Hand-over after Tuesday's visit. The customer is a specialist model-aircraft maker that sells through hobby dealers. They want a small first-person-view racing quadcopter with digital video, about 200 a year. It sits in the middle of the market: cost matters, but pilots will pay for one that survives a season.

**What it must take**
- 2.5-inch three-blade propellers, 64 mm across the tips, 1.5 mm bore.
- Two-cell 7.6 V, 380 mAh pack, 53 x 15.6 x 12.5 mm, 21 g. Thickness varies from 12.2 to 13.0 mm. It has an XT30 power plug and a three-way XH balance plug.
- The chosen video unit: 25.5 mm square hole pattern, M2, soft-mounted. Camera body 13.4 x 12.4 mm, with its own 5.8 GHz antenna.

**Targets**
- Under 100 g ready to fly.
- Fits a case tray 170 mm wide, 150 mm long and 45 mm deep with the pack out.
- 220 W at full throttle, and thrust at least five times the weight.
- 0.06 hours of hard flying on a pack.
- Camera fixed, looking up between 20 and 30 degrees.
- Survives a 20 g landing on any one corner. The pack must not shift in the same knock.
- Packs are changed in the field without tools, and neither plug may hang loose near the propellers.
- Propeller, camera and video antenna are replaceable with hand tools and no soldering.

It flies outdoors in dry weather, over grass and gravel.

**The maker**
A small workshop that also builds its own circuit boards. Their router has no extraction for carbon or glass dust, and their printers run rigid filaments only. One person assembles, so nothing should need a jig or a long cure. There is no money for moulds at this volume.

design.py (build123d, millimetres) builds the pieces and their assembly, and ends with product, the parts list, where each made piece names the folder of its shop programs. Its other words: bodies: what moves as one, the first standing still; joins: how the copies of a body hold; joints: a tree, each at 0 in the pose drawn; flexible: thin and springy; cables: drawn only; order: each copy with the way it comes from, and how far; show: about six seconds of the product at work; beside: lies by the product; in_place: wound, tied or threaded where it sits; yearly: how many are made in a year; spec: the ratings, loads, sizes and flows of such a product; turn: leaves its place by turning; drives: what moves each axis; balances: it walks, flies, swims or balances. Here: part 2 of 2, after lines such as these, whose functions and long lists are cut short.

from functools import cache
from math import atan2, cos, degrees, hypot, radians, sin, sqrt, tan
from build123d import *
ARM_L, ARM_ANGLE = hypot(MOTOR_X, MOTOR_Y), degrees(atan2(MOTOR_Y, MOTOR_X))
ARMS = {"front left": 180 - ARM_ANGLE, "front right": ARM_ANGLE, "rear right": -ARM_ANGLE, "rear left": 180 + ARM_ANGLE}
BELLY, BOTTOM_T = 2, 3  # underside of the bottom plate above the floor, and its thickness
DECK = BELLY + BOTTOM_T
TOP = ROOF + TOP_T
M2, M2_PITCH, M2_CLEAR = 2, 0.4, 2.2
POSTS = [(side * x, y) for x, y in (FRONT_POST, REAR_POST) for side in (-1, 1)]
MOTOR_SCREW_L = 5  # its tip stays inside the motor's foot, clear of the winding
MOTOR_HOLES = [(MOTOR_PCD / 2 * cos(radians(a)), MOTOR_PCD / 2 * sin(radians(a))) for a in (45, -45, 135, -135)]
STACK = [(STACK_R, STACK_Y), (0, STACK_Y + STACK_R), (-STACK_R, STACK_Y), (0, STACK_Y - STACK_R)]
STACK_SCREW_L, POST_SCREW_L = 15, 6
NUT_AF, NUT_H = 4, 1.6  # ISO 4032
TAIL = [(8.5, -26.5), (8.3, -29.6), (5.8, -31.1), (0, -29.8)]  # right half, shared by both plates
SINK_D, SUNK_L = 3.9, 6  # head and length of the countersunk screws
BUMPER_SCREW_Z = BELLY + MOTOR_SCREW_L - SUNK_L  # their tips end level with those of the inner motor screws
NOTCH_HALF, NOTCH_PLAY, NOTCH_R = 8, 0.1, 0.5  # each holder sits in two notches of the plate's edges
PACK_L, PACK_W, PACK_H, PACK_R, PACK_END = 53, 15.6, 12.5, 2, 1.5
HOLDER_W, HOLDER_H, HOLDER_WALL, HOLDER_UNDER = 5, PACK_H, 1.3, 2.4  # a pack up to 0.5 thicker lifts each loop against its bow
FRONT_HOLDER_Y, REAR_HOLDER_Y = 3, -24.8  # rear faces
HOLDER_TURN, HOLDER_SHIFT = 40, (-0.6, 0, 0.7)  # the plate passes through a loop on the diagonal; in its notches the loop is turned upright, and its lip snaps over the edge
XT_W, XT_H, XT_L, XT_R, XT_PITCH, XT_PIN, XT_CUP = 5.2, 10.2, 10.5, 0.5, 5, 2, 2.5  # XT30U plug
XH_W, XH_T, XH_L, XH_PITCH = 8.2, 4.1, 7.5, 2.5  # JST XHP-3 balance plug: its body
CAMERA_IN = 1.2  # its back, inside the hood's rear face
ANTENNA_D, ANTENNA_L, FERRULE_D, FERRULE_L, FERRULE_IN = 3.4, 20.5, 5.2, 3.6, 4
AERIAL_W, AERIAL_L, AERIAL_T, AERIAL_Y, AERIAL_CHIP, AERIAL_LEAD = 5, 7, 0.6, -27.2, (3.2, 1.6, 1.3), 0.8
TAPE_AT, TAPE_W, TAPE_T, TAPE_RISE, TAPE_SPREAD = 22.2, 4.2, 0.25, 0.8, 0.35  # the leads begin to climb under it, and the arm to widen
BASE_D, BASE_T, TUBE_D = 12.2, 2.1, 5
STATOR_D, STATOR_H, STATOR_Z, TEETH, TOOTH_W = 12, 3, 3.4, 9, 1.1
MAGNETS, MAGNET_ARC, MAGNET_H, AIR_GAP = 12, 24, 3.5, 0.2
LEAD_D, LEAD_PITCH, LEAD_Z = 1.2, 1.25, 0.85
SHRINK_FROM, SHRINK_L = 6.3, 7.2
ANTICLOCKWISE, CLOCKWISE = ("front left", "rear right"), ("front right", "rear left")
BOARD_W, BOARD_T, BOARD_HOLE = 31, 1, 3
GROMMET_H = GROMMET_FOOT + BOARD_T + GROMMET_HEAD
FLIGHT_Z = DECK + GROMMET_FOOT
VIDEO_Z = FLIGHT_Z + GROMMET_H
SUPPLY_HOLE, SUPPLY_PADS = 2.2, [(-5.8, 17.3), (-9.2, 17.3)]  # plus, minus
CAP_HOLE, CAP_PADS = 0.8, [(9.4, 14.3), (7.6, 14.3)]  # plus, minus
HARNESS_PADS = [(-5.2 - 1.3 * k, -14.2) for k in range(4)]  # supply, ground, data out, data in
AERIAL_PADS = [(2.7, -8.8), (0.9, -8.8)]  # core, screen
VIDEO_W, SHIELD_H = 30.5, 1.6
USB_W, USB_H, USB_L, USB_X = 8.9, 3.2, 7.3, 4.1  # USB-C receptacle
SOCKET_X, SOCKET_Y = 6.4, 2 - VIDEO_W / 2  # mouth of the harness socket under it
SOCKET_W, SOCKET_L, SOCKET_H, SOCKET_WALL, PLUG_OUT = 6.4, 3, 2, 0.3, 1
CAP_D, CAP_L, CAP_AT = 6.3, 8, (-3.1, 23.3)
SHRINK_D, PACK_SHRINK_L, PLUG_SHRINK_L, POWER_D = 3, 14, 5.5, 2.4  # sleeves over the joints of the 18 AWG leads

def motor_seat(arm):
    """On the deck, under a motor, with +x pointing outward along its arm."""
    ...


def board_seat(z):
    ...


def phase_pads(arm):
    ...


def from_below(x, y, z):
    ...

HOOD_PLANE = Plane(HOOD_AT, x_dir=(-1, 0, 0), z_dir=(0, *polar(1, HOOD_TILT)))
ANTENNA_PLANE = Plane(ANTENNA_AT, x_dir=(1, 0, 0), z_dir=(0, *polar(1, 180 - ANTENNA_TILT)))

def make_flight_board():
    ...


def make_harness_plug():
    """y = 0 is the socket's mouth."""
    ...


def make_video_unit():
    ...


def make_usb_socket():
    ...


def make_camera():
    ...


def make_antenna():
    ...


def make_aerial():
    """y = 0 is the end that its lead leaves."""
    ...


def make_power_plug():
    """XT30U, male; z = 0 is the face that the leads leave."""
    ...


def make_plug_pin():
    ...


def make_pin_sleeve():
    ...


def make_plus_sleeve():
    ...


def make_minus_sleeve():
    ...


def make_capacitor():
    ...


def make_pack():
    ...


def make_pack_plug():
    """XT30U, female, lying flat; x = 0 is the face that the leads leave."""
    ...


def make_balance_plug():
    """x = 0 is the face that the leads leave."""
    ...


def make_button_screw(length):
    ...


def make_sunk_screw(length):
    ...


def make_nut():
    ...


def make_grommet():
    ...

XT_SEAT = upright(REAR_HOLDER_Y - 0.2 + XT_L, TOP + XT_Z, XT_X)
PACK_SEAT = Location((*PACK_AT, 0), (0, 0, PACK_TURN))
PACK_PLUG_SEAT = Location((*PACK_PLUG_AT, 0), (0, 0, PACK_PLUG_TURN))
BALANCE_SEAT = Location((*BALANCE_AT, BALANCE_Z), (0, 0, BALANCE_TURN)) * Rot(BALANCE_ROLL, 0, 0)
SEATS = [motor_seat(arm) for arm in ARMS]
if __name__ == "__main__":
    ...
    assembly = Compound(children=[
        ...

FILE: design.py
        board_seat(FLIGHT_Z) * make_flight_board(),  # Flight board-1
        board_seat(VIDEO_Z) * make_video_unit(),  # Video unit-1
        board_seat(VIDEO_Z) * Pos(USB_X, -VIDEO_W / 2, BOARD_T + USB_H / 2) * make_usb_socket(),  # USB socket-1
        board_seat(VIDEO_Z) * Pos(SOCKET_X, SOCKET_Y, -SOCKET_H / 2) * make_harness_plug(),  # Harness plug-1
        Location(HOOD_PLANE.offset(CAMERA_IN)) * make_camera(),  # Camera-1
        Location(ANTENNA_PLANE) * make_antenna(),  # Video antenna-1
        Location((0, AERIAL_Y, DECK)) * make_aerial(),  # Receiver antenna-1
        XT_SEAT * make_power_plug(),  # Power plug-1
        *[XT_SEAT * Pos(0, k * XT_PITCH / 2, 0) * make_plug_pin() for k in (1, -1)],  # Plug pin
        *[XT_SEAT * from_below(0, k * XT_PITCH / 2, 0) * make_pin_sleeve() for k in (1, -1)],  # Pin sleeve
        Location((*CAP_AT, DECK + CAP_D / 2), (0, 90, 0)) * make_capacitor(),  # Capacitor-1
        *[Location((x, y, DECK + k * GROMMET_H)) * make_grommet() for k in (0, 1) for x, y in STACK],  # Grommet
        *[from_below(x, y, BELLY) * make_button_screw(STACK_SCREW_L) for x, y in STACK],  # Stack screw
        *[Location((x, y, DECK - NUT_H)) * make_nut() for x, y in STACK],  # Lock nut
        *[Location((x, y, DECK + 2 * GROMMET_H)) * make_nut() for x, y in STACK],  # Stack nut
        *[from_below(x, y, BELLY) * make_button_screw(POST_SCREW_L) for x, y in POSTS],  # Standoff screw
        *[Location((x, y, TOP)) * make_sunk_screw(SUNK_L) for x, y in POSTS],  # Top screw
        *[seat * from_below(u, v, BUMPER_SCREW_Z - DECK) * make_sunk_screw(SUNK_L) for seat in SEATS for u, v in MOTOR_HOLES[:2]],  # Bumper screw
        *[seat * from_below(u, v, -BOTTOM_T) * make_button_screw(MOTOR_SCREW_L) for seat in SEATS for u, v in MOTOR_HOLES[2:]],  # Motor screw
        PACK_SEAT * make_pack(),  # Battery pack-1
        PACK_PLUG_SEAT * make_pack_plug(),  # Pack plug-1
        PACK_PLUG_SEAT * Location((0, XT_PITCH / 2, XT_W / 2), (0, 90, 0)) * make_plus_sleeve(),  # Plus sleeve-1
        PACK_PLUG_SEAT * Location((0, -XT_PITCH / 2, XT_W / 2), (0, 90, 0)) * make_minus_sleeve(),  # Minus sleeve-1
        BALANCE_SEAT * make_balance_plug(),  # Balance plug-1
    ])


# ================================================================ cables
def cable(d, colour, points, first=None, last=None, **ways_at):
    """A cable through points on the frame; it leaves the first and reaches the last in the given directions, as at2= passes the third."""
    points = [Vector(p) for p in points]
    chords = [(b - a).normalized() for a, b in zip(points, points[1:])]
    ways = [Vector(first) if first else chords[0], *(a + b for a, b in zip(chords, chords[1:])), Vector(last) if last else chords[-1]]
    ways = [Vector(ways_at.get(f"at{k}", way)) for k, way in enumerate(ways)]
    return {"d": d, "finish": "black rubber" if colour == "black" else f"{colour} plastic",
            "through": [["frame", [round(c, 2) for c in p], [round(c, 3) for c in way.normalized()]] for p, way in zip(points, ways)]}


def at(seat, *point):
    return tuple((seat * Pos(*point)).position)


def along(seat, *way):
    return tuple((seat * Pos(*way)).position - seat.position)


FLIGHT, VIDEO = board_seat(FLIGHT_Z), board_seat(VIDEO_Z)


def motor_leads(arm):
    """Three phases: from the winding, flat along the arm, then up from under the tape to the lands on top of the flight board's edge."""
    seat, inward = motor_seat(arm), along(motor_seat(arm), -1, 0, 0)
    return [cable(LEAD_D, "black", [at(seat, -4, v, LEAD_Z + 1), at(seat, -SHRINK_FROM - 0.6, v, LEAD_Z), at(seat, -SHRINK_FROM - SHRINK_L, v, LEAD_Z),
                                    at(seat, TAPE_AT + 0.6 - ARM_L, v, LEAD_Z), at(FLIGHT, *pad, BOARD_T + LEAD_D / 2 + 0.15)],
                  along(seat, -1, 0, -0.75), inward, at1=inward, at3=inward)
            for v, pad in zip((-LEAD_PITCH, 0, LEAD_PITCH), phase_pads(arm))]


def power_leads():
    plus, minus = (at(FLIGHT, *pad, BOARD_T) for pad in SUPPLY_PADS)
    (upper, upper_out), (lower, lower_out) = ([at(XT_SEAT, 0, k * XT_PITCH / 2, -z) for z in (XT_CUP, PLUG_SHRINK_L)] for k in (1, -1))
    ahead, down = (0, 1, 0), (0, 0, -1)
    return [cable(POWER_D, "black", [upper, upper_out, (-13.4, 2.8, 29), plus], ahead, down, at1=ahead),
            cable(POWER_D, "black", [lower, lower_out, (-15.6, 1.6, 23.6), minus], ahead, down, at1=ahead)]


def harness():
    """Supply, ground and two data wires, from the video unit's socket over the motor's leads to the flight board's pads."""
    out, wires = along(FLIGHT, 0, -1, 0), []
    bows = {"red": (-17.9, 3.3), "black": (-18.9, 3.3), "white": (-19.9, 3.3), "grey": (-20.3, 1.8)}  # how far out and how high
    for k, (colour, pad) in enumerate(zip(bows, HARNESS_PADS)):
        start = (SOCKET_X + (k - 1.5) * 1.1, SOCKET_Y - PLUG_OUT)
        wires.append(cable(1, colour, [at(VIDEO, *start, -SOCKET_H / 2), at(FLIGHT, (start[0] + pad[0]) / 2, *bows[colour]), at(FLIGHT, *pad, BOARD_T + 0.5)],
                           out, [-c for c in out]))
    return wires


def pack_leads():
    far, near = at(PACK_SEAT, -PACK_L / 2 + 2, PACK_W / 2, 0), at(PACK_SEAT, -PACK_L / 2 + 2, -PACK_W / 2, 0)
    plus, minus = ([at(PACK_PLUG_SEAT, x, k * XT_PITCH / 2, XT_W / 2) for x in (PACK_SHRINK_L, 0)] for k in (1, -1))
    into, balance = along(PACK_PLUG_SEAT, -1, 0, 0), along(BALANCE_SEAT, -1, 0, 0)
    return [cable(POWER_D, "red", [(far[0], far[1] + 0.4, 4), (-22, -61.2, 3), *plus], (-1, 0, 0), into, at2=into),
            cable(POWER_D, "black", [(far[0], far[1] + 0.4, 7.5), (-22.5, -63.4, 5.8), *minus], (-1, -0.1, 0), into, at2=into),
            *[cable(1.4, colour, [(near[0], near[1] - 0.4, z), (-22.5, y, z), at(BALANCE_SEAT, 0, k * XH_PITCH, 0)], (-1, -0.1, 0), balance)
              for colour, k, y, z in (("black", 1, -73.4, 8), ("black", 0, -74.6, 6.2), ("red", -1, -74.8, 4.2))]]


CAP_Z = DECK + CAP_D / 2


# ================================================================ product
def copies(name, count=4, start=1):
    return [f"{name}-{n}" for n in range(start, start + count)]


def fixed_part(n):
    return [f"{name}-{n}" for name in ("Motor base", "Motor stator", "Motor winding", "Lead sleeve")] + copies("Bearing outer ring", 2, 2 * n - 1)


def turning_part(n):
    return ([f"{name}-{n}" for name in ("Motor bell", "Motor shaft", "Flux ring", "Thrust washer", "Shaft clip")]
            + copies("Bearing inner ring", 2, 2 * n - 1) + copies("Magnet", MAGNETS, MAGNETS * (n - 1) + 1))


def screw(name, length, thread_from=0):
    return {"bought": f"{name} M2x{length}", "material": "steel", "finish": "stainless steel",
            "threads": [{"male": True, "d": M2, "pitch": M2_PITCH, "from": [0, 0, -thread_from], "to": [0, 0, -length]}]}


def tapped(x, y, low, high):
    return {"male": False, "d": M2, "pitch": M2_PITCH, "from": [x, y, low], "to": [x, y, high]}


MOTOR = "brushless outrunner motor 1203 8000 rpm/V, 2S, 9 A peak"
VIDEO_UNIT = "digital video transmitter 5.8 GHz, 3.7-13.2 V, 5 W"
POWER_PLUG, PACK = "XT30U male connector 15 A, 30 A peak", "LiHV battery pack 2S 7.6 V 380 mAh 90C, 180C burst"
PACK_PLUG = "XT30U female connector on the pack's lead"
PROPELLERS = {"front left": "Propeller CCW-1", "front right": "Propeller CW-1", "rear right": "Propeller CCW-2", "rear left": "Propeller CW-2"}
PACK_COPIES = ["Battery pack-1", "Pack plug-1", "Plus sleeve-1", "Minus sleeve-1", "Balance plug-1"]
MOTORS = list(enumerate(ARMS, 1))
UP, DOWN = [0, 0, 1], [0, 0, -1]
RED = "#d8261f plastic"
FITTING = {"material": "PETG", "finish": RED}
PROPELLER = {"material": "PC", "finish": "#201e1c clear", "grams": 0.9}
LAMINATE = {"material": "phenolic laminate", "finish": "#26241f plastic"}


def spin(turns, *faster):
    """All rotors in their own sense; those named run half as fast again."""
    return {arm: (1 if arm in ANTICLOCKWISE else -1) * 360 * (turns + sum(arm in pair for pair in faster)) for arm in ARMS}


product = {
    "name": "KayouMini 2.5-inch FPV quadcopter",
    "yearly": 200,
    "pieces": {
        "Bottom plate": {"folder": "bottom_plate", **LAMINATE},
        "Top plate": {"folder": "top_plate", **LAMINATE},
        "Standoff": {"folder": "standoff", "material": "aluminium 7075-T6", "finish": "aluminium"},
        "Camera hood": {"folder": "camera_hood", **FITTING},
        "Tail mount": {"folder": "tail_mount", **FITTING},
        "Front holder": {"folder": "front_holder", **FITTING, "flexible": True},
        "Rear holder": {"folder": "rear_holder", **FITTING, "flexible": True},
        "Bumper": {"folder": "bumper", **FITTING},
        "Propeller CCW": {"bought": "three-blade propeller 2520, 1.5 mm bore, anticlockwise", **PROPELLER},
        "Propeller CW": {"bought": "three-blade propeller 2520, 1.5 mm bore, clockwise", **PROPELLER},
        "Flight board": {"folder": "flight_board", "material": "FR4", "finish": "black plastic"},
        "Motor base": {"bought": MOTOR, "material": "aluminium", "finish": "#c8202c anodised", "grams": 0.5,
                       "threads": [tapped(u, v, 0, BASE_T) for u, v in MOTOR_HOLES]},
        "Motor stator": {"bought": MOTOR, "material": "steel", "finish": "#3d6b35 paint", "grams": 1.05},
        "Motor winding": {"bought": MOTOR, "material": "copper", "finish": "copper", "grams": 0.9},
        "Lead sleeve": {"bought": MOTOR, "material": "rubber", "finish": "black rubber", "grams": 0.03},
        "Bearing outer ring": {"bought": MOTOR, "material": "steel", "finish": "stainless steel", "grams": 0.09},
        "Bearing inner ring": {"bought": MOTOR, "material": "steel", "finish": "stainless steel", "grams": 0.03},
        "Motor shaft": {"bought": MOTOR, "material": "steel", "finish": "stainless steel", "grams": 0.19},
        "Motor bell": {"bought": MOTOR, "material": "aluminium", "finish": "#c8202c anodised", "grams": 0.4},
        "Flux ring": {"bought": MOTOR, "material": "steel", "finish": "#c8202c paint", "grams": 0.9},
        "Magnet": {"bought": MOTOR, "material": "steel", "finish": "nickel", "grams": 0.065},
        "Thrust washer": {"bought": MOTOR, "material": "brass", "finish": "brass", "grams": 0.01},
        "Shaft clip": {"bought": MOTOR, "material": "steel", "finish": "blackened steel", "grams": 0.01},
        "Video unit": {"bought": VIDEO_UNIT, "material": "FR4", "finish": "black plastic", "grams": 4.6},
        "USB socket": {"bought": VIDEO_UNIT, "material": "stainless steel", "finish": "stainless steel", "grams": 0.5},
        "Harness plug": {"bought": VIDEO_UNIT, "material": "PA6", "finish": "white plastic", "grams": 0.05},
        "Camera": {"bought": "FPV camera 14 mm class with coaxial lead", "material": "ABS", "finish": "black plastic", "grams": 3.1},
        "Video antenna": {"bought": "5.8 GHz sleeve dipole antenna with U.FL lead", "material": "PVC", "finish": "black plastic", "grams": 0.75},
        "Receiver antenna": {"bought": "2.4 GHz ceramic chip antenna on its carrier, with coaxial lead", "material": "FR4", "finish": "black plastic", "grams": 0.15},
        "Power plug": {"bought": POWER_PLUG, "material": "PA6", "finish": "black plastic", "grams": 0.35},
        "Plug pin": {"bought": POWER_PLUG, "material": "brass", "finish": "nickel", "grams": 0.25},
        "Pin sleeve": {"bought": "heat-shrink sleeve 3 mm", "material": "rubber", "finish": "black rubber"},
        "Capacitor": {"bought": "low-ESR electrolytic capacitor 220 uF 16 V, 6.3 x 8", "material": "aluminium", "finish": "black plastic", "grams": 0.45},
        "Grommet": {"bought": "silicone damping grommet M2", "material": "silicone", "finish": "black rubber"},  # drawn as the top nuts squeeze it, from 5 free
        "Arm tape": {"bought": "acetate cloth tape", "material": "fabric", "finish": "black fabric"},
        "Pack band": {"bought": "back-to-back hook-and-loop band, 10 mm wide, 90 mm long", "material": "fabric", "finish": "black fabric", "grams": 0.4},
        # Every screw in metal and every nut gets a drop of medium thread-locker; the top nuts, which bear on rubber, rely on it
        "Stack screw": {**screw("button head socket screw", STACK_SCREW_L), "finish": "blackened steel"},
        "Standoff screw": screw("button head socket screw", POST_SCREW_L),
        "Bumper screw": screw("small-head countersunk socket screw", SUNK_L, 1),
        "Motor screw": screw("button head socket screw", MOTOR_SCREW_L),
        "Top screw": screw("small-head countersunk socket screw", SUNK_L, 1),
        "Lock nut": {"bought": "ISO4032 M2"},
        "Stack nut": {"bought": "ISO4032 M2", "finish": "blackened steel"},
        "Battery pack": {"bought": PACK, "finish": "#e6d22a plastic", "grams": 20.2},
        "Pack plug": {"bought": PACK_PLUG, "material": "PA6", "finish": "black plastic", "grams": 0.8},
        "Plus sleeve": {"bought": PACK_PLUG, "material": "rubber", "finish": "red plastic", "grams": 0.05},
        "Minus sleeve": {"bought": PACK_PLUG, "material": "rubber", "finish": "black rubber", "grams": 0.05},
        "Balance plug": {"bought": "JST XH 3-way connector on the pack's balance lead", "material": "PA6", "finish": "black plastic", "grams": 0.2},
    },
    "bodies": {"frame": ["Bottom plate-1"], **{f"{arm} rotor": turning_part(n) + [PROPELLERS[arm]] for n, arm in MOTORS}},
    "joins": [
        *[[PROPELLERS[arm], f"Motor shaft-{n}", "press"] for n, arm in MOTORS],
        *[[tape, "Bottom plate-1", "glue"] for tape in copies("Arm tape")],
        ["Camera-1", "Camera hood-1", "press"],
        ["Video antenna-1", "Tail mount-1", "press"],
        ["Receiver antenna-1", "Bottom plate-1", "glue"],
        ["Power plug-1", "Rear holder-1", "press"],
        *[[f"Pin sleeve-{n}", f"Plug pin-{n}", "press"] for n in (1, 2)],
        ["Front holder-1", "Top plate-1", "snap"],
        ["Rear holder-1", "Top plate-1", "snap"],
        ["Pack band-1", "Top plate-1", "glue"],  # a drop through each of the plate's slots
        ["Capacitor-1", "Bottom plate-1", "glue"],
    ],
    "joints": [{"name": arm, "type": "hinge", "on": "frame", "moves": f"{arm} rotor", "at": at(motor_seat(arm), 0, 0, STATOR_Z), "axis": UP} for arm in ARMS],
    # Direct drive, 1.2 mN m an ampere, 0.4 ohm. Hover takes 1.2 mN m at 13,000 rpm; full throttle on a full pack 8 mN m, 7.2 A and nearly 35,000 rpm
    "drives": [{"joint": arm, "by": [f"Motor stator-{n}", f"Motor bell-{n}"], "rated": 0.004, "peak": 0.008, "speed": 210000} for n, arm in MOTORS],
    "balances": True,
    # For flight the pack slides over the antenna into both holders, up to the hood, and the band is pulled tight round it;
    # its plug goes into the XT30, its balance plug into the pocket
    "beside": PACK_COPIES,
    # VBAT, 7.6 V (8.7 V full), 6 A on average: pack (34 A, 68 A burst) > XT30 > two 18 AWG leads > flight board, with the capacitor across it.
    #   At full throttle a full pack (0.04 ohm) sags to 7.5 V and gives 29.6 A, within the XT30's peak; one motor alone takes up to 8.4 A.
    #   It feeds the four 12 A bridges (three phase leads each) and, through a 2 A fuse, the video unit (0.7 A, red and black of the harness).
    #   As on all such craft, neither the pack nor the bridges have a fuse: the board measures current and voltage, and warns the pilot.
    # +5V, 1 A: step-down converter on the flight board, for the two 3.3 V regulators.
    # +3V3, 0.15 A: flight processor, gyro and receiver. +5V and the USB adapter reach its regulator through a diode each, so USB feeds nothing else.
    # +3V3_ESC, 0.05 A, from the pack alone: the four speed processors, which sense their rotors by back-EMF and work the bridges through gate drivers on VBAT.
    # The camera is fed by the video unit through its coaxial lead; white and grey of the harness carry the display data.
    # There is no switch: the radio arms and disarms the bridges, and pulling the XT30 cuts everything.
    "cables": [
        *[lead for arm in ARMS for lead in motor_leads(arm)],
        *power_leads(),
        *harness(),
        *pack_leads(),
        *[cable(0.6, colour, [(CAP_AT[0], CAP_AT[1] + dy, CAP_Z + 1), (x, y, CAP_Z + 1.4), at(FLIGHT, *pad, BOARD_T + 0.1)], (-0.6, -1, 0), (0, -1, -0.6))
          for colour, dy, x, y, pad in zip(("red", "black"), (-1.25, 1.25), (-3.6, -4.6), (19, 20), CAP_PADS)],
        cable(1.5, "black", [at(Location(HOOD_PLANE), 3.8, 1.8, CAMERA_IN), (-3.9, 19, 15.3), (-2.6, 7, 15.1), at(VIDEO, -3.5, 4.5, 3.4)], last=along(VIDEO, -1, 0, 0)),
        cable(1.1, "black", [at(Location(ANTENNA_PLANE), 0, 0, -FERRULE_IN), (-3.4, -19.4, 13.6), at(VIDEO, -10.3, -6.2, 2.3)], (-0.2, 1, -0.1), at1=(-0.15, 1, 0)),
        cable(AERIAL_LEAD, "black", [(0, AERIAL_Y - 1, DECK + AERIAL_T + AERIAL_LEAD / 2), (-3.8, -22, 7.6), at(FLIGHT, -15, -9.2, BOARD_T + 0.8), at(FLIGHT, -8, -9.2, BOARD_T + 1.3),
                                     at(FLIGHT, *AERIAL_PADS[1], BOARD_T + AERIAL_LEAD / 2)], (-0.1, 1, 0), along(FLIGHT, 1, 0, 0)),
    ],
    # The power leads and the harness are soldered to the flight board on the bench; the motors' leads, the capacitor and the
    # receiver's antenna from above, before the video unit covers it. What reaches the video unit is plugged.
    "order": [
        {"put": ["Bottom plate-1"]},
        {"put": copies("Lock nut"), "from": UP, "travel": 10},
        {"put": copies("Stack screw"), "from": DOWN, "travel": 20},
        {"put": copies("Standoff"), "from": UP, "travel": 20},
        {"put": copies("Standoff screw"), "from": DOWN, "travel": 10},
        *[{"put": fixed_part(n) + turning_part(n), "from": UP, "travel": 20} for n, arm in MOTORS],
        {"put": copies("Motor screw", 8), "from": DOWN, "travel": 10},
        *[{"put": [f"Bumper-{n}"], "from": along(motor_seat(arm), 1, 0, 0), "travel": 12} for n, arm in MOTORS],
        {"put": copies("Bumper screw", 8), "from": DOWN, "travel": 10},
        {"group": "flight board", "steps": [{"put": ["Flight board-1"]}, {"put": copies("Grommet"), "from": DOWN, "travel": 8}]},
        {"put": ["@flight board"], "from": UP, "travel": 25},
        {"put": copies("Arm tape"), "in_place": "wound"},
        {"put": ["Capacitor-1", "Receiver antenna-1"], "from": UP, "travel": 20},
        {"group": "video", "steps": [{"put": ["Video unit-1", "USB socket-1", "Harness plug-1"]}, {"put": copies("Grommet", 4, 5), "from": DOWN, "travel": 8}]},
        {"put": ["@video"], "from": UP, "travel": 20},
        {"put": copies("Stack nut"), "from": UP, "travel": 10},
        {"group": "nose", "steps": [{"put": ["Camera hood-1"]}, {"put": ["Camera-1"], "from": list(HOOD_PLANE.z_dir), "travel": 20}]},
        {"put": ["@nose"], "from": UP, "travel": 25},
        {"group": "tail", "steps": [{"put": ["Tail mount-1"]}, {"put": ["Video antenna-1"], "from": list(ANTENNA_PLANE.z_dir), "travel": 10}]},
        {"put": ["@tail"], "from": UP, "travel": 25},
        {"group": "plug", "steps": [{"put": ["Power plug-1", *copies("Plug pin", 2)]}, {"put": copies("Pin sleeve", 2), "from": [0, 1, 0], "travel": 8}]},
        {"group": "top", "steps": [  # each holder is threaded aslant over the plate's tail, and turned upright in its notches
            {"put": ["Top plate-1"]},
            *[{"put": [holder], "turn": {"at": [-NOTCH_HALF, y, TOP], "axis": [0, 1, 0], "angle": HOLDER_TURN},
               "path": [list(HOLDER_SHIFT), [0, TAIL[2][1] - 2 * HOLDER_W - y, 0]]}
              for holder, y in (("Front holder-1", FRONT_HOLDER_Y), ("Rear holder-1", REAR_HOLDER_Y))]]},
        {"put": ["@top"], "from": UP, "travel": 20},
        {"put": copies("Top screw"), "from": UP, "travel": 10},
        {"put": ["@plug"], "from": [0, 1, 0], "travel": 8},
        {"put": ["Pack band-1"], "in_place": "wound"},
        {"put": list(PROPELLERS.values()), "from": UP, "travel": 10},
        {"put": PACK_COPIES, "from": UP, "travel": 20},
    ],
    "show": [
        {"move": spin(1), "seconds": 1.5},
        {"move": spin(4), "seconds": 1.5, "steady": True},
        {"move": spin(6, ANTICLOCKWISE), "seconds": 1, "steady": True},
        {"move": spin(8, ANTICLOCKWISE, ("front left", "rear left")), "seconds": 1, "steady": True},
        {"move": spin(10, ANTICLOCKWISE, ("front left", "rear left"), ("rear left", "rear right")), "seconds": 1, "steady": True},
    ],
    "spec": {"grams": 67.8, "volts": 7.6, "watts": 220, "run_hours": 0.06,
             "loads": [*[{"on": bell, "newtons": 1.4, "way": UP} for bell in copies("Motor bell")],  # full thrust
                       *[{"on": bumper, "newtons": 17.5, "way": UP} for bumper in copies("Bumper")]]},  # a landing at 20 g, on any one corner
}
